We need a power cord for data centre racks. It links a power strip's C19 outlet to servers and switches with the hot-type C22 inlet. Customers run these at 20 A, 250 V AC round the clock, indoors and dry, and the inlet's pins can reach 155 °C. It has to reach at least 1.6 m. Plan on 60,000 a year. I'd like it to cost us about 6 dollars to make.

Both faces follow IEC 60320, so these sizes aren't yours to choose. Poles are 13 mm apart, with earth 8 mm off their line. The plug's pins are 5 x 2 mm and stand 15 mm out; earth is 6 x 2 and stands 18. They sit in a cavity 29 x 21 mm, 19.5 deep. The equipment end is a nose 28 x 20 mm, 20 long, with the two corners on the earth side cut off by 7.5 mm. It enters a 29 x 21 cavity with the same pins.

Outlets sit close together, so keep each end within 37 x 28 mm across, and let nothing stiff stand more than 65 mm out of the panel. Keep the whole cord under 550 g, because it hangs from its two ends. A technician swaps it with one hand and no tools, often live. The equipment end should stay in against a 15 N tug but come out below 50 N, and a finger must never reach live metal there. People will also yank the cable itself. It has to take 60 N without that pull reaching the wire joints.

---

**What 20 A and 550 g leave for the cable**

The current path is 1.8 m out and 1.8 m back. With 12 AWG copper (3.31 mm²) the loop has 3.6 × 0.0175 / 3.31 = 19 milliohms, which drops 0.38 V and sheds 7.6 W along the cord. With 14 AWG (2.08 mm²) it would shed 12 W. With 10 AWG (5.26 mm²) it would run cooler, but the extra copper alone adds about 94 g to a 470 g cord and breaks the 550 g limit. So I buy 3 x 12 AWG cable, 11 mm across, rated 300 V, with the 105 °C PVC jacket of SJT. PVC round the cores would be too little at the hot inlet, where only some 20 mm of metal lies between the wires and a 155 °C pin. The cores therefore have silicone insulation (180 °C), which costs more and, the cable being SJT no longer, needs an approval of its own.

**Getting out of a crowded panel**

An angled exit would stand out less. But a bend relief for an 11 mm cable needs over 20 mm of length, and turned sideways it would leave the 37 x 28 mm window. Both ends are therefore straight.

A screwed shell with a cable gland is the other usual build. At the equipment end the wires need until about 49 mm behind the face to gather into the jacket. A gland of about 20 mm and a 22 mm boot would end at 91 mm, or over 70 mm out of the panel, against 65 allowed. It also adds screws and hand work. I mould soft PVC directly onto the cable instead, so that the anchorage and the grip share the same length.

**Rigid faces, soft grips**

PVC is too soft for the mating faces, so these are injection moulded in harder plastics. The shroud is glass-filled PBT (PBT-GF30 V0). PBT's long-term rating is about 140 °C at most, too little round 155 °C pins, so the nose and rear holder are glass-filled PPS (about 200 °C), in a grade that passes the tracking test. PPS takes no clean white, so both are black. The grips and boots are PVC, which fuses to the PVC jacket. PBT and PPS do not fuse with PVC, so each housing has a groove 2 mm wide for the soft body to fill. On the plug it runs along the top and bottom, 0.8 mm deep, with about 37 mm² of face: 60 N gives 1.6 MPa. On the nose it runs all round, 1 mm deep, with over 60 mm²: less than 1 MPa.

**Blades that can be pushed, pulled and crimped**

Each blade is one piece of nickel-plated C260 brass: flat blade, 7 mm flange, and a barrel for the wire. The cost aim settles the process. Cut from 7 mm bar 26.5 mm long, a line blade would start as 1,020 mm³ and end as about 290. Cold forming from wire wastes little, and 60,000 cords need 180,000 blades.

The shroud is moulded round the three blades. Blades pressed in afterwards would rely on friction against pull. Here the flange bears on the plastic, and 60 N on one blade is 2.4 MPa at most.

Crimping the wires first would mean loading 1.8 m of cable into the shroud's mould at every shot. So the shroud comes first, and its collar is open over 21 mm above and below, which lets the dies reach all three barrels. The hexagonal crimp takes the strands to 81% of their area.

**A socket that holds without a lock**

A latch would add pieces, and the standard inlet offers nothing to catch. Spring friction can meet 15 to 50 N alone. Each contact has two leaves, 0.8 mm thick, with a 1.3 mm gap, and a 2 mm pin pushes each back by 0.35 mm. I estimate 11 N a leaf. Six leaves at a friction coefficient of 0.45 give 6 × 11 × 0.45 = 30 N; from 0.27 to 0.63 it is 18 to 42 N. The bending stress at the root of the upper leaf, 4.8 mm wide without its seam, is 6 × 11 × 10.7 / (4.8 × 0.8²) = 230 MPa, about half of what the alloy bears.

That alloy is copper-nickel-silicon (C70250). C260 brass loses spring force in long service near 155 °C, which would eat into the 15 N hold and let the contacts overheat. C70250 is about a fifth stiffer than brass, and this sets the gap: at 1.2 mm a leaf would press with 11 × 0.4 / 0.35 = 13 N, and six at a friction of 0.63 would hold with 49 N, too near the limit of 50.

The contacts are stamped, folded into a box, nickel plated and crimped. They cannot be moulded in, because the melt would lock the leaves. They lie loose in pockets of the nose. Shoulders in the pockets stop them when the cord is pulled out, and posts on a rear holder stop them when it is pushed in. The leaf tips stay 5.4 mm behind the face, behind slots 2.5 mm high.

The holder takes the cores from the side, since they already carry their contacts, and snaps onto the nose with two latches. These spring out 0.4 mm over a length of 8.7 mm, which strains their 1 mm roots by 1.5 × 1 × 0.4 / 8.7² = 0.8%. Filled PPS is brittle and breaks at 1 to 2%, and the sum leaves out the sharp inner corner where each latch meets the plate. That corner needs a radius, and the nose's rear edge a chamfer to clear it. Neither is in the model yet, and the latches must then be tried in PPS. The holder's 3.6 mm slots squeeze the 3.9 mm cores to keep melt out of the pockets.

Seen from its own face with earth up, the plug's line blade is on the left and the connector's line contact on the right, so line meets line.

**Two shots of PVC at each end**

In one shot, the plug's body would be up to 22 mm thick behind the collar, with loose cores in the stream. That means long cooling, sink marks and cores pushed toward the skin. A first shot fixes the cores and grips the jacket; wells in it take out thick places. The second shot adds the skin, ribs, marking panels and boot.

The first shot laps the jacket by 8 mm at the plug and 6.5 mm at the connector. At the shorter lap, 60 N / (π × 11 × 6.5) = 0.27 MPa of shear. The boots lap further. Their half-round slits alternate left and right, so the cable bends over a length and not at one edge.

The parting lies on the axis with 1° of draft. At an assumed minute a shot, 60,000 shots are 1,000 hours a year, so single-cavity tools are enough for the overmoulds.

**Order of assembly**

1. Mould the shroud round its three blades.
2. Cut and strip the cable.
3. Crimp the plug's three wires through the collar's windows.
4. Crimp the three socket contacts one by one.
5. Lay the cores into the holder and snap the nose on.
6. Mould the first shot on both ends, then the bodies.
7. Test continuity, polarity and insulation.

**Check against the brief**

- 20 A, 250 V round the clock: to be tested for temperature rise. The contact's neck, which carries the whole current, has 5.3 mm², or 3.8 A/mm².
- 155 °C pins: missed, and the weakest point of the design. The contacts, nose, rear holder and cores are chosen for that heat, though the contacts and the PPS still need heat ageing and the latches their trial. The PVC is not. It lies round the nose from 20 mm behind the face, on the hot cores from 32 mm and as the jacket from 49 mm, where it is rated 105 °C. To bring the crimps down to that, each contact would have to drop 50 K along its length; at about 12 K/W that takes 4 W, or 12 W for the three. The connector's 46 cm² of skin, at 10 W/m²K and 65 K above a 40 °C room, sheds 3 W at most, and the cable carries off perhaps 2 W more. So the crimps stay hotter than 105 °C, and so does the PVC next to them.
- Reach of 1.6 m: met, 1.8 m.
- Standard faces: to be tested on gauges. The nominal sizes agree, but moulding draft makes the nose 27.5 x 19.5 mm at its face and the plug's cavity slightly wider at its mouth.
- 37 x 28 mm across: met. The shroud is largest at 33 x 25; the connector is 32 x 24.
- 65 mm out of the panel: met. With its nose on the floor of an inlet 19.5 mm deep, the connector stands out 77 − 19.5 = 57.5 mm; the plug stands out 71 − 19.5 = 51.5.
- Under 550 g: met, 470 g, of which the ends are 89 g.
- 15 to 50 N at the equipment end: to be tested, new and after heat ageing; estimated at 18 to 42 N when new.
- One hand, no tools: met, a straight pull on the body. Swapping it live is not shown: the contacts must be tested for making and breaking 20 A at 250 V, since the arcs wear them.
- No finger on live metal: met at the face, where it lies 5.4 mm deep, behind slots 2.5 mm high. Behind the nose it stays open until the PVC that covers the live joints is replaced.
- 60 N on the cable: to be tested. The stresses are low, but the bond between PVC and jacket depends on the moulding. PVC does not bond to silicone at all, so the test must also show that the cores do not slide in the first shot and pull on the crimps.
- 60,000 a year: to be tested; the cycle time is assumed.
- 6 dollars: not costed; cable, pieces and labour must be priced before release. Formed blades, stamped contacts and no lock or screws serve it; the heat-proof cores, contacts and nose work against it. The price is that a damaged cord cannot be repaired.

**Not yet fit for the hot inlet**

The connector's first shot, its body and the jacket they grip need a compound that stands the heat, fuses to itself and still holds the cable at 60 N. Which one has to be worked out, with the temperature measured at 20, 32 and 49 mm behind the face. The model below still has PVC in all three. This holds up release, since PVC that fails there could let go of the cable and lay a live joint bare.

design.py (build123d, millimetres) builds the pieces and their assembly, and ends with product, the parts list, where each made piece names the folder of its shop programs. Its other words: bodies: what moves as one, the first standing still; joins: how the copies of a body hold; flexible: thin and springy; cables: drawn only; order: each copy with the way it comes from, and how far; stands: false if it is held, hung or bolted down; mounted: what a wall, door or bench holds; set: formed after fitting; yearly: how many are made in a year; spec: the ratings, loads, sizes and flows of such a product; tools: tool points with their payload.

FILE: design.py
"""Power cord, IEC 60320 C20 to C21, 20 A, 250 V. Each end is built earth up, along +Y from its mating face at y = 0."""
from functools import cache
from math import cos, pi, radians, sin, sqrt, tan

from build123d import *


FRONT, REAR, DOWN = (0, -1, 0), (0, 1, 0), (0, 0, -1)

# Poles of IEC 60320 C20 and C21
POLE_PITCH, EARTH_OFFSET = 13, 8
BLADE_T, BLADE_W, BLADE_L, EARTH_W, EARTH_L = 2, 5, 15, 6, 18
# Left, right, earth: the right contact is turned over, so that the two lower crimps lie inboard
POLES = [Location((-POLE_PITCH / 2, 0, -EARTH_OFFSET / 2)),
         Location((POLE_PITCH / 2, 0, -EARTH_OFFSET / 2), (0, 180, 0)),
         Location((0, 0, EARTH_OFFSET / 2))]
POLE_WIDTHS = [BLADE_W, BLADE_W, EARTH_W]

# Mouldings
RIGID_DRAFT, SOFT_DRAFT, PLAY = 0.6, 1, 0.1
KEY_Y, KEY_W, KEY_DEPTH = 22.5, 2, 0.8  # grooves that lock each housing in its body
PANEL_W, PANEL_DEPTH, RIB_R = 17.5, 0.4, 0.6
SLIT_ROOT, SLIT_MOUTH, SLIT_ARC, BOOT_END_R = 1, 1.4, 190, 1.5
INNER_R, WELL_D, WELL_FLOOR, WELL_DRAFT = 3, 4, 0.3, 3

# Shroud: its cavity is that of IEC 60320 C20, 29 x 21 at the floor
SHROUD_W, SHROUD_H, SHROUD_R, SHROUD_L, RIM_R = 33, 25, 4.5, 21.5, 0.6
CAVITY_W, CAVITY_H, CAVITY_R, CAVITY_L = 29, 21, 3, 19.5
ROOT_GAP, ROOT_DEPTH = 0.3, 0.6
COLLAR_W, COLLAR_H, COLLAR_R, COLLAR_END, COLLAR_WALL = 26.5, 18.4, 3, 33, 1.8
CARRIER_END, WINDOW_W = 25, 21  # solid round the blades' roots, then open for the crimping dies
CARRIER_CORINGS = [(-8, 3.8, 6, 6), (8, 3.8, 6, 6), (0, -4, 3.4, 6)]  # x, z, width, height

# Blades, each in one piece with its flange and crimp barrel
TIP_L, TIP_SIDE, TIP_ANGLE = 1.2, 1, 30
FLANGE_D, FLANGE_Y, FLANGE_T = 7, 22, 1
BARREL_D, BARREL_BORE, BORE_Y, BARREL_END, BELL = 4.2, 2.6, 25.4, 31, 0.3
PLUG_CRIMP_Y, CRIMP_L, CRIMP_BORE = 26, 4, 1.85  # the hexagon leaves the strands 81% of their area

# Plug body
PLUG_W, PLUG_H, PLUG_END, PLUG_R, PLUG_END_R = 30.5, 22, 47, 2.5, 1.5
PLUG_PANEL, PLUG_RIBS, PLUG_RIB_Y, PLUG_RIB_PITCH = (24.5, 33), 4, 36.4, 2.2
PLUG_BOOT = dict(start=PLUG_END - 1, end=71, root_d=15.2, tip_d=14.4, slit_y=59.5, pitch=3.7, slits=3, first_side=180)
PLUG_INNER = dict(front=COLLAR_END, rear=45, end=52, front_w=25, rear_w=19, height=16.4, sleeve_d=13.1,
                  wells={1: [(x, y) for x in (-6, 6) for y in (29, 37)], -1: [(0, 30.5)]})

# Nose: IEC 60320 C21, 28 x 20 with two chamfers, 20 long
NOSE_W, NOSE_H, NOSE_R, NOSE_L, NOSE_CHAMFER, CHAMFER_R, FACE_R = 28, 20, 3.5, 20, 7.5, 2.5, 0.6
SLOT_PLAY, SLOT_H, SLOT_LEAD = 1.5, 2.5, 0.3
DIMPLE_D, DIMPLE_DEPTH, DIMPLE_Y = 1.4, 0.5, 16.5
FRONT_WALL = 4.2  # the pockets' shoulders keep the leaves 1.3 behind it, for over 5 mm of creepage to the face
NOSE_END, RING_DEPTH, CHANNEL_W, CHANNEL_H, POCKET_R, POCKET_PLAY, SEAT_L = 32, 1, 8.6, 6.6, 0.5, 0.25, 1.6
CORING_D, CORINGS = 3.6, [(-9, 2), (9, 2)]

# Socket contact
STRIP_T, BEND_R, BOX_W, BOX_H, BOX_FRONT, BOX_END, SEAM = 0.8, 0.9, 9.6, 4.2, 19.6, 24, 0.2
LEAF_W, ROOT_R, LEAF_ROOT, THROAT_Y, FLARE_L, FLARE_ANGLE = 5, 1.5, 17.8, 7, 1.5, 35  # the spread tips clear the pocket wherever a blade lies in its slot
KNEE_GAP = 1.24  # rounded, the knees leave a throat of 1.3 mm; on a 2 mm blade each leaf presses with 11 N
NECK_L, NECK_H = 2, 0.9  # the neck parts the crimp's wings from the box, and leaves the current 5.3 mm2
CURL_DEPTH, CURL_Z = 1.9, 1  # the wings' curls: 4.2 wide, 3 high, they leave the strands 84% of their area
SOCKET_CRIMP_Y = BOX_END + NECK_L
FOLD_X = BOX_W / 2 - BEND_R - STRIP_T
CRIMP_X, SOCKET_CORE_Y = FOLD_X + 0.7, SOCKET_CRIMP_Y + CRIMP_L + 0.4

# Rear holder
HOLDER_T, HOLDER_INSET, SPIGOT_L, POST_W, POST_H, POST_X, DOWEL_L = 2, 0.6, 1.5, 3.2, 4.4, -0.4, 2.5
CORE_SLOT, ENTRY_W = 3.6, 4  # the slots squeeze the cores, which shuts the melt out of the pockets
EARTH_KNEE, EARTH_ENTRY_ANGLE = 2, 60
LATCH_W, LATCH_Z, LATCH_ROOT, LATCH_T, HOOK_L, HOOK_LAND = 5, -2.5, 1, 0.8, 1.4, 0.4
HOLDER_END, LATCH_X, CATCH_Y = NOSE_END + HOLDER_T, NOSE_W / 2 - HOLDER_INSET, KEY_Y + KEY_W / 2

# Connector body
BODY_W, BODY_H, BODY_END, BODY_R, BODY_END_R, BODY_FRONT_R, BODY_PANEL = 32, 24, 39.5, 5, 4.5, 0.8, (23.5, 31.5)
GRIP_FRONT_W, GRIP_REAR_W, GRIP_END, GRIP_R, GRIP_END_R = 20.5, 23, 55, 3.5, 2
WAIST_Y, WAIST_H, WAIST_R = 42, 17.4, 50
GRIP_RIBS, GRIP_RIB_Y, GRIP_RIB_PITCH, GRIP_RIB_L = 3, 42.5, 2.6, 10
CONNECTOR_BOOT = dict(start=GRIP_END - 1, end=77, root_d=16.4, tip_d=14.6, slit_y=57.5, pitch=3, slits=6, first_side=0)
CONNECTOR_INNER = dict(front=HOLDER_END, rear=52.5, end=55.5, front_w=20.4, rear_w=15, height=14.4, sleeve_d=13.8,
                       wells={1: [(-4, 37.5), (-3.5, 43)]})

# Gates as place, way and diameter; each leaves a stub, which has room in the piece that covers it
STUB_L = 0.6
SHROUD_GATE = ((COLLAR_W - COLLAR_WALL) / 2, COLLAR_END, 0), REAR, 1.5
NOSE_GATE, HOLDER_GATE = ((-7, NOSE_END, 6), REAR, 2), ((-3, HOLDER_END, 2), REAR, 1.5)
PLUG_INNER_GATE, CONNECTOR_INNER_GATE = [((0, shot["front"] + 3, -shot["height"] / 2), DOWN, 3) for shot in (PLUG_INNER, CONNECTOR_INNER)]

# Cable: one length of 3 x 12 AWG with silicone cores, 1.8 m with its ends. Jacket and cores run under "cables"; what the moulds and crimps grip of it are pieces
CABLE_D, CORE_D, JACKET_L = 11, 3.9, 27
PLUG_CORES, CONNECTOR_CORES = dict(x=0, fan_y=31.5, jacket_y=44), dict(x=CRIMP_X, fan_y=42, jacket_y=49)
LAY_R, LAY_ANGLES = 2.4, (210, 330, 90)
LINE, NEUTRAL, EARTH = range(3)
MATES = [NEUTRAL, LINE, EARTH]  # the connector's face is the plug's mirror image

END_SPACING, STRAIGHT = 226, 85
PLUG_AT = Location((-END_SPACING / 2, 0, SHROUD_H / 2))
CONNECTOR_AT = Location((END_SPACING / 2, 0, BODY_H / 2), (0, 180, 0))
COIL = [(-112, 135, 9.5), (-109, 192, 6.5), (-91, 235, 5.6), (-47, 265, 5.6), (5, 267, 5.6), (53, 239, 5.6), (79, 195, 5.6), (83, 146, 5.6),
        (54, 98, 5.6), (2, 76, 5.6), (-50, 95, 5.6), (-80, 137, 6), (-86, 190, 10), (-68, 236, 16), (-28, 264, 17), (22, 263, 17),
        (62, 231, 17), (79, 183, 17), (71, 130, 17), (35, 93, 17), (-12, 80, 17), (-59, 95, 17), (-85, 139, 19), (-82, 187, 24),
        (-58, 235, 28), (-15, 265, 28.5), (38, 268, 26.5), (83, 246, 21), (110, 200, 14.5), (115, 145, 12)]

ON_BASE = (Align.CENTER, Align.CENTER, Align.MIN)


def across(y):
    """The plane across an end at y; it looks toward the mating face."""
    return Plane.XZ.offset(-y)


def pole_spots(x=0):
    """Points across an end, x from each pole toward its crimp."""
    return [(p.X, p.Z) for p in [(pole * Pos(x, 0, 0)).position for pole in POLES]]


def stub(at, way, diameter):
    """What stays of a gate once its sprue is cut off."""
    return Plane(at, z_dir=way) * Cylinder(diameter / 2, STUB_L, align=ON_BASE, mode=Mode.PRIVATE)


def gate_relief():
    """The holder's recess over the stub of the nose's gate."""
    at, way, diameter = NOSE_GATE
    return stub(at, way, diameter + 4 * PLAY)


# ---------------------------------------------------------------- terminals
def blade_profile(width, length):
    """The blade's outline as (r, y), from its tip round to the floor of the barrel, before the flats are formed."""
    tip, corner, barrel, bore = CAVITY_L - length, sqrt(width**2 + BLADE_T**2) / 2, BARREL_D / 2, BARREL_BORE / 2
    point = width / 2 - TIP_SIDE
    return [(0, tip), (point, tip), (corner, tip + (corner - point) * TIP_L / TIP_SIDE), (corner, FLANGE_Y),
            (FLANGE_D / 2, FLANGE_Y), (FLANGE_D / 2, FLANGE_Y + FLANGE_T), (barrel, FLANGE_Y + FLANGE_T),
            (barrel, BARREL_END), (bore + BELL, BARREL_END), (bore, BARREL_END - BELL), (bore, BORE_Y), (0, BORE_Y)]


@cache
def make_blade(crimped=True, width=BLADE_W, length=BLADE_L):
    tip, top = CAVITY_L - length, BLADE_T / 2
    with BuildPart() as part:
        with BuildSketch():
            Polygon(*blade_profile(width, length), align=None)
        revolve(axis=Axis.Y)
        with BuildSketch(across(FLANGE_Y)):
            Circle(FLANGE_D)
            Rectangle(width, BLADE_T, mode=Mode.SUBTRACT)
        extrude(amount=FLANGE_Y, mode=Mode.SUBTRACT)
        with BuildSketch(Plane.YZ):
            Polygon((tip, top), (tip, top - TIP_L * tan(radians(TIP_ANGLE))), (tip + TIP_L, top), align=None)
            mirror(about=Plane.XZ)
        extrude(amount=width, both=True, mode=Mode.SUBTRACT)
        if crimped:  # to a hexagon that holds the barrel's metal
            area = pi / 4 * (BARREL_D**2 - BARREL_BORE**2 + CRIMP_BORE**2)
            with Locations(across(PLUG_CRIMP_Y + CRIMP_L)):
                Cylinder(BARREL_D, CRIMP_L, align=ON_BASE, mode=Mode.SUBTRACT)
            with BuildSketch(across(PLUG_CRIMP_Y + CRIMP_L)):
                RegularPolygon(sqrt(area / (3 * sin(radians(60)))), 6)
                Circle(CRIMP_BORE / 2, mode=Mode.SUBTRACT)
            extrude(amount=CRIMP_L)
    return part.part


def make_earth_blade(crimped=True):
    return make_blade(crimped, EARTH_W, EARTH_L)


def blade_rooms(crimped=True):
    """The room that the three blades take in a mould, with their barrels' bores."""
    bore = across(BARREL_END) * Cylinder(BARREL_BORE / 2 + BELL, BARREL_END - BORE_Y, align=ON_BASE, mode=Mode.PRIVATE)
    return [pole * (make(crimped) + bore) for pole, make in zip(POLES, (make_blade, make_blade, make_earth_blade))]


def leaf_line():
    """Middle line of the upper leaf as (y, z): box, root, knee, tip."""
    wall, knee, flare = (BOX_H - STRIP_T) / 2, (KNEE_GAP + STRIP_T) / 2, radians(FLARE_ANGLE)
    return [(BOX_FRONT - ROOT_R, wall), (LEAF_ROOT, wall), (THROAT_Y, knee), (THROAT_Y - FLARE_L * cos(flare), knee + FLARE_L * sin(flare))]


def box_outline(grow=0):
    with BuildSketch() as outline:
        RectangleRounded(BOX_W + 2 * grow, BOX_H + 2 * grow, BEND_R + STRIP_T + grow)
    return outline.sketch


def crimp_outline(grow=0):
    """The B of the closed barrel; STRIP_T further in, that of the strands."""
    curl_x = BOX_W / 2 - CURL_DEPTH
    with BuildSketch() as outline:
        add(box_outline(grow))
        split(bisect_by=Plane.YZ.offset(curl_x))
        radius = outline.vertices().sort_by(Axis.Y)[-1].Y - CURL_Z
        with BuildSketch(mode=Mode.PRIVATE) as curls:
            with Locations((curl_x, CURL_Z), (curl_x, -CURL_Z)):
                Circle(radius)
            split(bisect_by=Plane.YZ.offset(curl_x), keep=Keep.BOTTOM)
        add(curls.sketch)
    return outline.sketch


def wing_height():
    """The open barrel's wings beyond their folds: they hold the closed barrel's metal."""
    girth = (crimp_outline().area - crimp_outline(-STRIP_T).area) / STRIP_T
    return (girth - (BOX_H - 2 * (BEND_R + STRIP_T)) - pi * (BEND_R + STRIP_T / 2)) / 2


def channel(front, rear, edge):
    """A length of the contact's box, of which only what lies beyond x = edge is left."""
    with BuildPart() as part:
        with BuildSketch(across(rear)):
            add(box_outline())
            add(box_outline(-STRIP_T), mode=Mode.SUBTRACT)
            split(bisect_by=Plane.YZ.offset(edge))
        extrude(amount=rear - front)
    return part.part


def make_socket_contact(crimped=True):
    # A box with both side walls whole and its seam along the upper leaf, two flared leaves, and an open crimp barrel
    with BuildPart() as part:
        add(channel(BOX_FRONT - ROOT_R, BOX_END, -BOX_W))
        with BuildSketch():
            with Locations((LEAF_W / 2, BOX_FRONT)):
                RectangleRounded(BOX_W, BOX_W, ROOT_R, align=(Align.MIN, Align.MAX))
            mirror(about=Plane.YZ)
        extrude(amount=BOX_H, both=True, mode=Mode.SUBTRACT)
        with BuildSketch(Plane.YZ):
            with BuildLine():
                FilletPolyline(*leaf_line(), radius=BEND_R + STRIP_T / 2)
            trace(line_width=STRIP_T)
            mirror(about=Plane.XZ)
        extrude(amount=LEAF_W / 2, both=True)
        Box(SEAM, 2 * BOX_END, BOX_H, align=ON_BASE, mode=Mode.SUBTRACT)
        add(channel(BOX_END, SOCKET_CRIMP_Y, FOLD_X - NECK_H))
        if crimped:
            with BuildSketch(across(SOCKET_CRIMP_Y)):
                add(crimp_outline())
                add(crimp_outline(-STRIP_T), mode=Mode.SUBTRACT)
            extrude(amount=-CRIMP_L)
        else:
            add(channel(SOCKET_CRIMP_Y, SOCKET_CRIMP_Y + CRIMP_L, FOLD_X - wing_height()))
    return part.part


# ---------------------------------------------------------------- rigid housings
@cache
def make_shroud():
    with BuildPart() as part:
        with BuildSketch(across(0)):
            RectangleRounded(SHROUD_W, SHROUD_H, SHROUD_R)
        extrude(amount=-SHROUD_L, taper=RIGID_DRAFT)
        with BuildSketch(across(CAVITY_L)):
            RectangleRounded(CAVITY_W, CAVITY_H, CAVITY_R)
        extrude(amount=CAVITY_L, taper=-RIGID_DRAFT, mode=Mode.SUBTRACT)
        fillet(part.edges().group_by(Axis.Y)[0], RIM_R)
        # carrier, moulded round the blades' flanges, with a cheek on each side of the crimps
        with BuildSketch(across(SHROUD_L)):
            RectangleRounded(COLLAR_W, COLLAR_H, COLLAR_R)
        extrude(amount=SHROUD_L - COLLAR_END, taper=RIGID_DRAFT)
        with BuildSketch(across(COLLAR_END)):
            RectangleRounded(COLLAR_W - 2 * COLLAR_WALL, COLLAR_H - 2 * COLLAR_WALL, POCKET_R)
            Rectangle(WINDOW_W, SHROUD_H)
        extrude(amount=COLLAR_END - CARRIER_END, taper=RIGID_DRAFT, mode=Mode.SUBTRACT)
        with BuildSketch(across(CARRIER_END)):
            for x, z, width, height in CARRIER_CORINGS:
                with Locations((x, z)):
                    RectangleRounded(width, height, COLLAR_R - COLLAR_WALL)
        extrude(amount=CARRIER_END - SHROUD_L, taper=SOFT_DRAFT, mode=Mode.SUBTRACT)
        with Locations((0, KEY_Y, COLLAR_H / 2), (0, KEY_Y, -COLLAR_H / 2)):
            Box(SHROUD_W, KEY_W, 2 * KEY_DEPTH, mode=Mode.SUBTRACT)
        for pole, width in zip(POLES, POLE_WIDTHS):
            with Locations(Pos(0, CAVITY_L, 0) * pole):
                Box(width + 2 * ROOT_GAP, 2 * ROOT_DEPTH, BLADE_T + 2 * ROOT_GAP, mode=Mode.SUBTRACT)
        add(blade_rooms(), mode=Mode.SUBTRACT)
    return part.part


def nose_outline(inset=0):
    with BuildSketch() as outline:
        Rectangle(NOSE_W, NOSE_H)
        chamfer(outline.vertices().group_by(Axis.Y)[-1], NOSE_CHAMFER)
        fillet(outline.vertices().sort_by(Axis.Y)[-4:], CHAMFER_R)
        fillet(outline.vertices().group_by(Axis.Y)[0], NOSE_R)
        if inset:
            offset(amount=-inset)
    return outline.sketch


@cache
def make_nose():
    with BuildPart() as part:
        # drafted both ways from the ring groove, where its mould parts
        for end in (0, NOSE_END):
            with BuildSketch(across(CATCH_Y)):
                add(nose_outline())
            extrude(amount=CATCH_Y - end, taper=RIGID_DRAFT)
        fillet(part.edges().group_by(Axis.Y)[0], FACE_R)
        # pockets: a channel for the leaves, side grooves that locate and stop the box, and a seat for the core
        with BuildSketch(across(NOSE_END)):
            with Locations(pole_spots()):
                RectangleRounded(CHANNEL_W, CHANNEL_H, POCKET_R)
        extrude(amount=NOSE_END - FRONT_WALL, taper=RIGID_DRAFT, mode=Mode.SUBTRACT)
        with BuildSketch(across(NOSE_END)):
            with Locations(pole_spots()):
                add(box_outline(POCKET_PLAY))
        extrude(amount=NOSE_END - BOX_FRONT + PLAY, taper=RIGID_DRAFT, mode=Mode.SUBTRACT)
        with Locations(across(NOSE_END)):
            with Locations(pole_spots(CRIMP_X)):
                Cylinder(CORE_SLOT / 2, SEAT_L, align=ON_BASE, mode=Mode.SUBTRACT)
        with BuildSketch(across(NOSE_END)):
            with Locations(CORINGS):
                Circle(CORING_D / 2)
        extrude(amount=NOSE_END - FRONT_WALL, taper=RIGID_DRAFT, mode=Mode.SUBTRACT)
        for pole, width in zip(POLES, POLE_WIDTHS):
            with Locations(pole):
                Box(width + SLOT_PLAY, 2 * FRONT_WALL, SLOT_H, mode=Mode.SUBTRACT)
        chamfer(part.faces().sort_by(Axis.Y)[0].inner_wires().edges(), SLOT_LEAD)
        # ring groove that the body and the holder's latches key into, and flats for the latches
        with BuildSketch(across(KEY_Y)):
            Rectangle(NOSE_W, NOSE_H)
            add(nose_outline(RING_DEPTH), mode=Mode.SUBTRACT)
        extrude(amount=KEY_W / 2, both=True, mode=Mode.SUBTRACT)
        with BuildSketch(across(CATCH_Y)):
            Rectangle(NOSE_W, NOSE_H)
            Rectangle(2 * LATCH_X, NOSE_H, mode=Mode.SUBTRACT)
        extrude(amount=CATCH_Y - NOSE_END, mode=Mode.SUBTRACT)
        with Locations((0, DIMPLE_Y, -NOSE_H / 2)):
            Cylinder(DIMPLE_D / 2, 2 * DIMPLE_DEPTH, mode=Mode.SUBTRACT)
    return part.part


@cache
def make_rear_holder():
    # Takes the crimped cores from the side and latches on the nose; its posts take the contacts' thrust
    knee = Vector(CRIMP_X + EARTH_KNEE, EARTH_OFFSET / 2)
    hook, tip = NOSE_W / 2 - RING_DEPTH, CATCH_Y - HOOK_L
    with BuildPart() as part:
        with BuildSketch(across(NOSE_END)):
            add(nose_outline(HOLDER_INSET))
        extrude(amount=-HOLDER_T)
        # a spigot in each pocket's mouth
        with BuildSketch(across(NOSE_END)):
            with Locations(pole_spots()):
                add(box_outline(POCKET_PLAY - PLAY))
                RectangleRounded(CHANNEL_W - 2 * PLAY, CHANNEL_H - 2 * PLAY, POCKET_R)
        extrude(amount=SPIGOT_L)
        # open slots for the cores
        with BuildSketch(across(HOLDER_END)):
            with Locations((0, -EARTH_OFFSET / 2)):
                SlotCenterToCenter(POLE_PITCH - 2 * CRIMP_X, CORE_SLOT)
                Rectangle(ENTRY_W, NOSE_H, align=(Align.CENTER, Align.MAX))
            SlotCenterPoint(knee - (EARTH_KNEE / 2, 0), knee, CORE_SLOT)
            SlotCenterPoint(knee + Vector(NOSE_H, 0).rotate(Axis.Z, EARTH_ENTRY_ANGLE), knee, CORE_SLOT)
        extrude(amount=HOLDER_T + SPIGOT_L, mode=Mode.SUBTRACT)
        with BuildSketch(across(NOSE_END)):
            with Locations(pole_spots(POST_X)):
                RectangleRounded(POST_W, POST_H, POCKET_R)
        extrude(amount=NOSE_END - BOX_END - PLAY, taper=RIGID_DRAFT)
        with BuildSketch(across(NOSE_END)):
            with Locations(CORINGS):
                Circle(CORING_D / 2 - PLAY)
        extrude(amount=DOWEL_L, taper=SOFT_DRAFT)
        add(gate_relief(), mode=Mode.SUBTRACT)
        # two latches, whose sloping catches draw the plate tight on the nose
        with BuildSketch(Plane.XY.offset(LATCH_Z)):
            Polygon((LATCH_X, HOLDER_END), (LATCH_X, CATCH_Y), (hook, CATCH_Y - PLAY), (hook, CATCH_Y - HOOK_LAND), (LATCH_X + PLAY, tip),
                    (LATCH_X + LATCH_T, tip), (LATCH_X + LATCH_ROOT, HOLDER_END), align=None)
            mirror(about=Plane.YZ)
        extrude(amount=LATCH_W / 2, both=True)
    return part.part

def collar_room():
    """A block that lies within the collar's walls and covers the crimps."""
    with BuildPart() as part:
        with BuildSketch(across(COLLAR_END)):
            RectangleRounded(COLLAR_W - 2 * COLLAR_WALL + 4 * PLAY, COLLAR_H - 2 * COLLAR_WALL + 4 * PLAY, POCKET_R)
        extrude(amount=COLLAR_END - SHROUD_L)
    return part.part


def holder_room():
    """The holder's plate without its slots."""
    with BuildPart() as part:
        with BuildSketch(across(NOSE_END)):
            add(nose_outline(HOLDER_INSET))
        extrude(amount=-HOLDER_T)
    return part.part


def nose_room():
    """A block that lies within the nose's walls and covers its pockets."""
    with BuildPart() as part:
        with BuildSketch(across(NOSE_END)):
            add(nose_outline(RING_DEPTH + 2 * PLAY))
        extrude(amount=NOSE_END - FRONT_WALL)
    return part.part


# ---------------------------------------------------------------- cable
def make_jacket():
    # The jacket's end, as far as an inner mould and a boot are fused to it
    with BuildPart() as part:
        with BuildSketch(across(0)):
            Circle(CABLE_D / 2)
            with PolarLocations(LAY_R, 3, LAY_ANGLES[EARTH]):
                Circle(CORE_D / 2, mode=Mode.SUBTRACT)
        extrude(amount=-JACKET_L)
    return part.part


def make_plug_conductor():
    # A core's stripped strands, as a blade's crimp leaves them
    with BuildPart() as part:
        with BuildSketch(across(BARREL_END)):
            Circle(CRIMP_BORE / 2)
        extrude(amount=BARREL_END - PLUG_CRIMP_Y)
    return part.part

def make_connector_conductor():
    # A core's stripped strands, as a contact's crimp leaves them
    with BuildPart() as part:
        with BuildSketch(across(SOCKET_CORE_Y)):
            add(crimp_outline(-STRIP_T))
        extrude(amount=SOCKET_CORE_Y - SOCKET_CRIMP_Y)
    return part.part


def core_end(pole, front, x, fan_y, jacket_y):
    """Points of a core in one end: at its crimp, where it starts to fan in, at the jacket's end and at the boot's."""
    x, z = pole_spots(x)[pole]
    lay = Vector(LAY_R, jacket_y, 0).rotate(Axis.Y, -LAY_ANGLES[pole])
    return [Vector(x, front, z), Vector(x, fan_y, z), lay, lay + (0, JACKET_L, 0)]


@cache
def cable_room(front, x, fan_y, jacket_y):
    """The room that the jacket and the cores take in an end's moulds."""
    with BuildPart() as part:
        with Locations(across(STRAIGHT)):
            Cylinder(CABLE_D / 2, STRAIGHT - jacket_y, align=ON_BASE)
        for pole in (LINE, NEUTRAL, EARTH):
            crimp, fan, jacket, boot_end = core_end(pole, front, x, fan_y, jacket_y)
            with BuildLine():
                Line(crimp, fan)
                TangentArc(fan, (fan + jacket) / 2, tangent=REAR)
                TangentArc(jacket, (fan + jacket) / 2, tangent=FRONT)
                Line(jacket, boot_end)
            with BuildSketch(Plane(crimp, z_dir=REAR)):
                Circle(CORE_D / 2)
            sweep()
    return part.part


def coil_run(lay_r, lay_angle):
    """Points and directions round the coil, lay_r from the cable's middle."""
    # The cores' lay is half a turn from end to end
    first, last = [end.position + (0, STRAIGHT, 0) for end in (PLUG_AT, CONNECTOR_AT)]
    middle = Edge.make_spline([first, *map(Vector, COIL), last], tangents=[Vector(REAR), Vector(FRONT)])
    for k in range(len(COIL) + 1):
        share = k / len(COIL)
        way = middle % share
        side = Vector(DOWN).cross(way).normalized().rotate(Axis((0, 0, 0), way), -lay_angle - 180 * share)
        yield middle @ share + side * lay_r, way


def cable(diameter, finish, in_plug, in_connector, lay_r=0, lay_angle=0):
    """The jacket or a core: through its points in the plug, round the coil, and through those in the connector."""
    run = [*[((PLUG_AT * Pos(point)).position, REAR) for point in in_plug], *coil_run(lay_r, lay_angle),
           *[((CONNECTOR_AT * Pos(point)).position, FRONT) for point in reversed(in_connector)]]
    return {"d": diameter, "finish": finish, "through": [["cord", *[[round(v, 2) for v in xyz] for xyz in station]] for station in run]}


# ---------------------------------------------------------------- overmoulds
def drafted_block(front, rear, front_w, rear_w, height, side_r, rear_r=0, front_r=0, hollow=None):
    """A block parted at z = 0, with round edges; hollow is scooped out of top and bottom."""
    with BuildPart() as part:
        with BuildSketch():
            Polygon((front_w / 2, front), (rear_w / 2, rear), (-rear_w / 2, rear), (-front_w / 2, front), align=None)
        extrude(amount=height / 2, taper=SOFT_DRAFT)
        if hollow:
            add(hollow, mode=Mode.SUBTRACT)
        fillet([e for e in part.edges() if e.center().Z > 1 and e.bounding_box().size.Y > (rear - front) / 2], side_r)
        for end, radius in ((-1, rear_r), (0, front_r)):
            if radius:
                fillet([e for e in part.faces().sort_by(Axis.Y)[end].edges() if e.center().Z > 1], radius)
        mirror(about=Plane.XY)
    return part.part


def boot(start, end, root_d, tip_d, slit_y, pitch, slits, first_side):
    """Tapered sleeve with half-round slits, left and right in turn."""
    inner, outer = CABLE_D / 2 - PLAY, root_d / 2 + PLAY
    with BuildPart() as part:
        with BuildSketch() as profile:
            Polygon((0, start), (root_d / 2, start), (tip_d / 2, end), (0, end), align=None)
            fillet(profile.vertices().group_by(Axis.Y)[-1].sort_by(Axis.X)[-1], BOOT_END_R)
        revolve(axis=Axis.Y)
        for k in range(slits):
            y = slit_y + k * pitch
            with BuildSketch(Plane.XY.rotated((0, first_side + 180 * k - SLIT_ARC / 2, 0))):
                Polygon((inner, y - SLIT_ROOT / 2), (outer, y - SLIT_MOUTH / 2), (outer, y + SLIT_MOUTH / 2), (inner, y + SLIT_ROOT / 2), align=None)
            revolve(axis=Axis.Y, revolution_arc=SLIT_ARC, mode=Mode.SUBTRACT)
    return part.part


def panels(span, height):
    # Marking panels
    with BuildPart() as part:
        with Locations((0, sum(span) / 2, height / 2), (0, sum(span) / 2, -height / 2)):
            Box(PANEL_W, span[1] - span[0], 2 * PANEL_DEPTH)
    return part.part


def ribs(spots, length):
    # Half-round grip ribs at (y, z)
    with BuildPart() as part:
        with BuildSketch(Plane.YZ):
            with Locations([(y, side * (z - PLAY)) for y, z in spots for side in (1, -1)]):
                Circle(RIB_R)
        extrude(amount=length / 2, both=True)
    return part.part


def inner_form(room, front, rear, end, front_w, rear_w, height, sleeve_d, wells):
    """The first shot's outside, with a sleeve on the jacket; wells from above (1) and below (-1) core it out and key the body to it."""
    with BuildPart() as part:
        add(drafted_block(front - 1, rear, front_w, rear_w, height, INNER_R))
        split(bisect_by=across(front), keep=Keep.BOTTOM)
        add(room)
        with Locations(across(end)):
            Cylinder(sleeve_d / 2, end - rear + 1, align=ON_BASE)
        split(bisect_by=Plane.XY.offset(-height / 2))
        for side, spots in wells.items():
            with BuildSketch(Plane.XY.offset(side * WELL_FLOOR)):
                with Locations(spots):
                    Circle(WELL_D / 2)
            extrude(amount=side * height, taper=-WELL_DRAFT, mode=Mode.SUBTRACT)
    return part.part


def plug_inner_form():
    return inner_form(collar_room(), **PLUG_INNER)


def connector_inner_form():
    return inner_form(holder_room(), **CONNECTOR_INNER)


def plug_cable():
    return cable_room(BARREL_END, **PLUG_CORES)


def connector_cable():
    return cable_room(SOCKET_CORE_Y, **CONNECTOR_CORES)


def make_plug_inner_mould():
    # First shot, which pots the crimps and anchors the jacket
    with BuildPart() as part:
        add(plug_inner_form())
        for insert in (make_shroud(), stub(*SHROUD_GATE), *blade_rooms(), plug_cable()):
            add(insert, mode=Mode.SUBTRACT)
    return part.part


def make_connector_inner_mould():
    # First shot, which backs the holder, fills its slots and anchors the jacket
    with BuildPart() as part:
        add(connector_inner_form())
        for insert in (make_rear_holder(), gate_relief(), stub(*HOLDER_GATE), connector_cable()):
            add(insert, mode=Mode.SUBTRACT)
    return part.part


def plug_form():
    with BuildPart() as part:
        add(drafted_block(SHROUD_L - 1, PLUG_END, PLUG_W, PLUG_W, PLUG_H, PLUG_R, PLUG_END_R))
        split(bisect_by=across(SHROUD_L), keep=Keep.BOTTOM)
        add(boot(**PLUG_BOOT))
        add(panels(PLUG_PANEL, PLUG_H), mode=Mode.SUBTRACT)
        add(ribs([(PLUG_RIB_Y + k * PLUG_RIB_PITCH, PLUG_H / 2) for k in range(PLUG_RIBS)], PANEL_W))
    return part.part


def make_plug_body():
    with BuildPart() as part:
        add(plug_form())
        for insert in (plug_inner_form(), stub(*PLUG_INNER_GATE), make_shroud(), stub(*SHROUD_GATE), plug_cable()):
            add(insert, mode=Mode.SUBTRACT)
    return part.part


def connector_form():
    axis_z = WAIST_H / 2 + WAIST_R
    hollow = Pos(0, WAIST_Y, axis_z) * Cylinder(WAIST_R, BODY_W, rotation=(0, 90, 0), mode=Mode.PRIVATE)
    rib_ys = [GRIP_RIB_Y + k * GRIP_RIB_PITCH for k in range(GRIP_RIBS)]
    with BuildPart() as part:
        add(drafted_block(NOSE_L, BODY_END, BODY_W, BODY_W, BODY_H, BODY_R, BODY_END_R, BODY_FRONT_R))
        add(drafted_block(BODY_END - BODY_R, GRIP_END, GRIP_FRONT_W, GRIP_REAR_W, BODY_H, GRIP_R, GRIP_END_R, hollow=hollow))
        add(boot(**CONNECTOR_BOOT))
        add(panels(BODY_PANEL, BODY_H), mode=Mode.SUBTRACT)
        add(ribs([(y, axis_z - sqrt(WAIST_R**2 - (y - WAIST_Y) ** 2)) for y in rib_ys], GRIP_RIB_L))
    return part.part


def make_connector_body():
    with BuildPart() as part:
        add(connector_form())
        for insert in (nose_room(), make_nose(), connector_inner_form(), stub(*CONNECTOR_INNER_GATE), make_rear_holder(), connector_cable()):
            add(insert, mode=Mode.SUBTRACT)
    return part.part


if __name__ == "__main__":
    blade, contact, jacket = make_blade(), make_socket_contact(), make_jacket()
    assembly = Compound(children=[
        PLUG_AT * make_shroud(),  # Shroud-1
        *[PLUG_AT * pole * blade for pole in POLES[:2]],  # Blade
        PLUG_AT * POLES[EARTH] * make_earth_blade(),  # Earth blade-1
        PLUG_AT * make_plug_inner_mould(),  # Plug inner mould-1
        PLUG_AT * make_plug_body(),  # Plug body-1
        CONNECTOR_AT * make_nose(),  # Nose-1
        *[CONNECTOR_AT * pole * contact for pole in POLES],  # Socket contact
        CONNECTOR_AT * make_rear_holder(),  # Rear holder-1
        CONNECTOR_AT * make_connector_inner_mould(),  # Connector inner mould-1
        CONNECTOR_AT * make_connector_body(),  # Connector body-1
        PLUG_AT * Pos(0, PLUG_CORES["jacket_y"], 0) * jacket,  # Jacket-1
        CONNECTOR_AT * Pos(0, CONNECTOR_CORES["jacket_y"], 0) * jacket,  # Jacket-2
        *[PLUG_AT * pole * make_plug_conductor() for pole in POLES],  # Plug conductor
        *[CONNECTOR_AT * POLES[pole] * make_connector_conductor() for pole in MATES],  # Connector conductor
    ])

CABLE = "cable 3 x 12 AWG, 300 V, silicone cores 180 C, PVC jacket 105 C"
WHITE = "#edeee7 plastic"
COLOURS = {LINE: "black plastic", NEUTRAL: "white plastic", EARTH: "green plastic"}
WIRES = [f"{end} conductor-{pole + 1}" for end in ("Plug", "Connector") for pole in COLOURS]
BLADES = ["Blade-1", "Blade-2", "Earth blade-1"]
CONTACTS = ["Socket contact-2", "Socket contact-1", "Socket contact-3"]

product = {
    "name": "C20 to C21 power cord",
    "yearly": 60000,
    "pieces": {
        "Shroud": {"folder": "shroud", "material": "PBT-GF30 V0", "finish": "#e4e4e1 plastic"},
        "Blade": {"folder": "blade", "material": "brass C260", "finish": "nickel", "set": True},
        "Earth blade": {"folder": "earth_blade", "material": "brass C260", "finish": "nickel", "set": True},
        "Plug inner mould": {"folder": "plug_inner_mould", "material": "PVC", "finish": WHITE},
        "Plug body": {"folder": "plug_body", "material": "PVC", "finish": WHITE},
        "Nose": {"folder": "nose", "material": "PPS-GF V0", "finish": "black plastic"},
        "Socket contact": {"folder": "socket_contact", "material": "copper alloy C70250", "finish": "nickel", "set": True},
        "Rear holder": {"folder": "rear_holder", "material": "PPS-GF V0", "finish": "black plastic"},
        "Connector inner mould": {"folder": "connector_inner_mould", "material": "PVC", "finish": WHITE},
        "Connector body": {"folder": "connector_body", "material": "PVC", "finish": WHITE},
        "Jacket": {"bought": CABLE, "material": "PVC", "finish": WHITE, "flexible": True},
        "Plug conductor": {"bought": CABLE, "material": "copper", "finish": "copper"},
        "Connector conductor": {"bought": CABLE, "material": "copper", "finish": "copper"},
    },
    "bodies": {"cord": []},
    "stands": False, "mounted": ["Shroud-1", "Nose-1"],  # in the rack it hangs by its two faces, between the outlet and the inlet
    "cables": [
        cable(CABLE_D, WHITE, *[[(0, cores["jacket_y"] + JACKET_L, 0)] for cores in (PLUG_CORES, CONNECTOR_CORES)]),
        # line, neutral and earth, each unbroken from its blade's crimp to its contact's
        *[cable(CORE_D, colour, core_end(pole, BARREL_END, **PLUG_CORES), core_end(MATES[pole], SOCKET_CORE_Y, **CONNECTOR_CORES),
                LAY_R, LAY_ANGLES[pole]) for pole, colour in COLOURS.items()],
    ],
    "joins": [
        *[[terminal, wire, "crimp"] for terminal, wire in zip(BLADES + CONTACTS, WIRES)],
        *[["Shroud-1", blade, "overmould"] for blade in BLADES],
        ["Rear holder-1", "Nose-1", "snap"],
        *[["Plug inner mould-1", insert, "overmould"] for insert in ("Shroud-1", "Jacket-1", *BLADES)],
        *[["Plug body-1", insert, "overmould"] for insert in ("Shroud-1", "Plug inner mould-1", "Jacket-1")],
        *[["Connector inner mould-1", insert, "overmould"] for insert in ("Rear holder-1", "Jacket-2")],
        *[["Connector body-1", insert, "overmould"] for insert in ("Nose-1", "Rear holder-1", "Connector inner mould-1", "Jacket-2")],
    ],
    "order": [
        {"put": ["Jacket-1", "Jacket-2", *WIRES]},  # the cable, cut and stripped
        {"group": "blade carrier", "steps": [{"put": BLADES}, {"put": ["Shroud-1"], "from": FRONT, "travel": 35}]},
        {"put": ["@blade carrier"], "from": FRONT, "travel": 10},  # one stroke through the collar's windows crimps all three
        {"put": CONTACTS, "from": FRONT, "travel": 10},  # crimped one by one, on 19 mm of free core
        {"put": ["Rear holder-1"], "from": DOWN, "travel": 25},  # the cores are laid into its slots one by one
        {"put": ["Nose-1"], "from": FRONT, "travel": NOSE_END},
        # the shroud and both shots are moulded in place, not slid on
        {"put": ["Plug inner mould-1", "Connector inner mould-1"], "from": REAR, "travel": 25},
        {"put": ["Plug body-1", "Connector body-1"], "from": REAR, "travel": 30},
    ],
    "spec": {
        "volts": 250, "grams": 470,  # the two ends weigh 89 g, the cable between them the rest
        "mates": [["Shroud-1", "C20"], ["Nose-1", "C19"]],  # the nose is a C21: the C19 outline with two chamfers
        "swap": {"pull": [0, 1, 0], "grip": "Connector body-1", "tools": False},  # no latch: the leaves' friction holds it with 18 to 42 N
        "amps": {copy: 20 for copy in (*WIRES[:2], *WIRES[3:5], *BLADES[:2], *CONTACTS[:2])},
        "live": {contact: 250 for contact in CONTACTS[:2]},
        "loads": [{"on": body, "newtons": 60, "way": [0, 1, 0]} for body in ("Plug body-1", "Connector body-1")],
    },
}
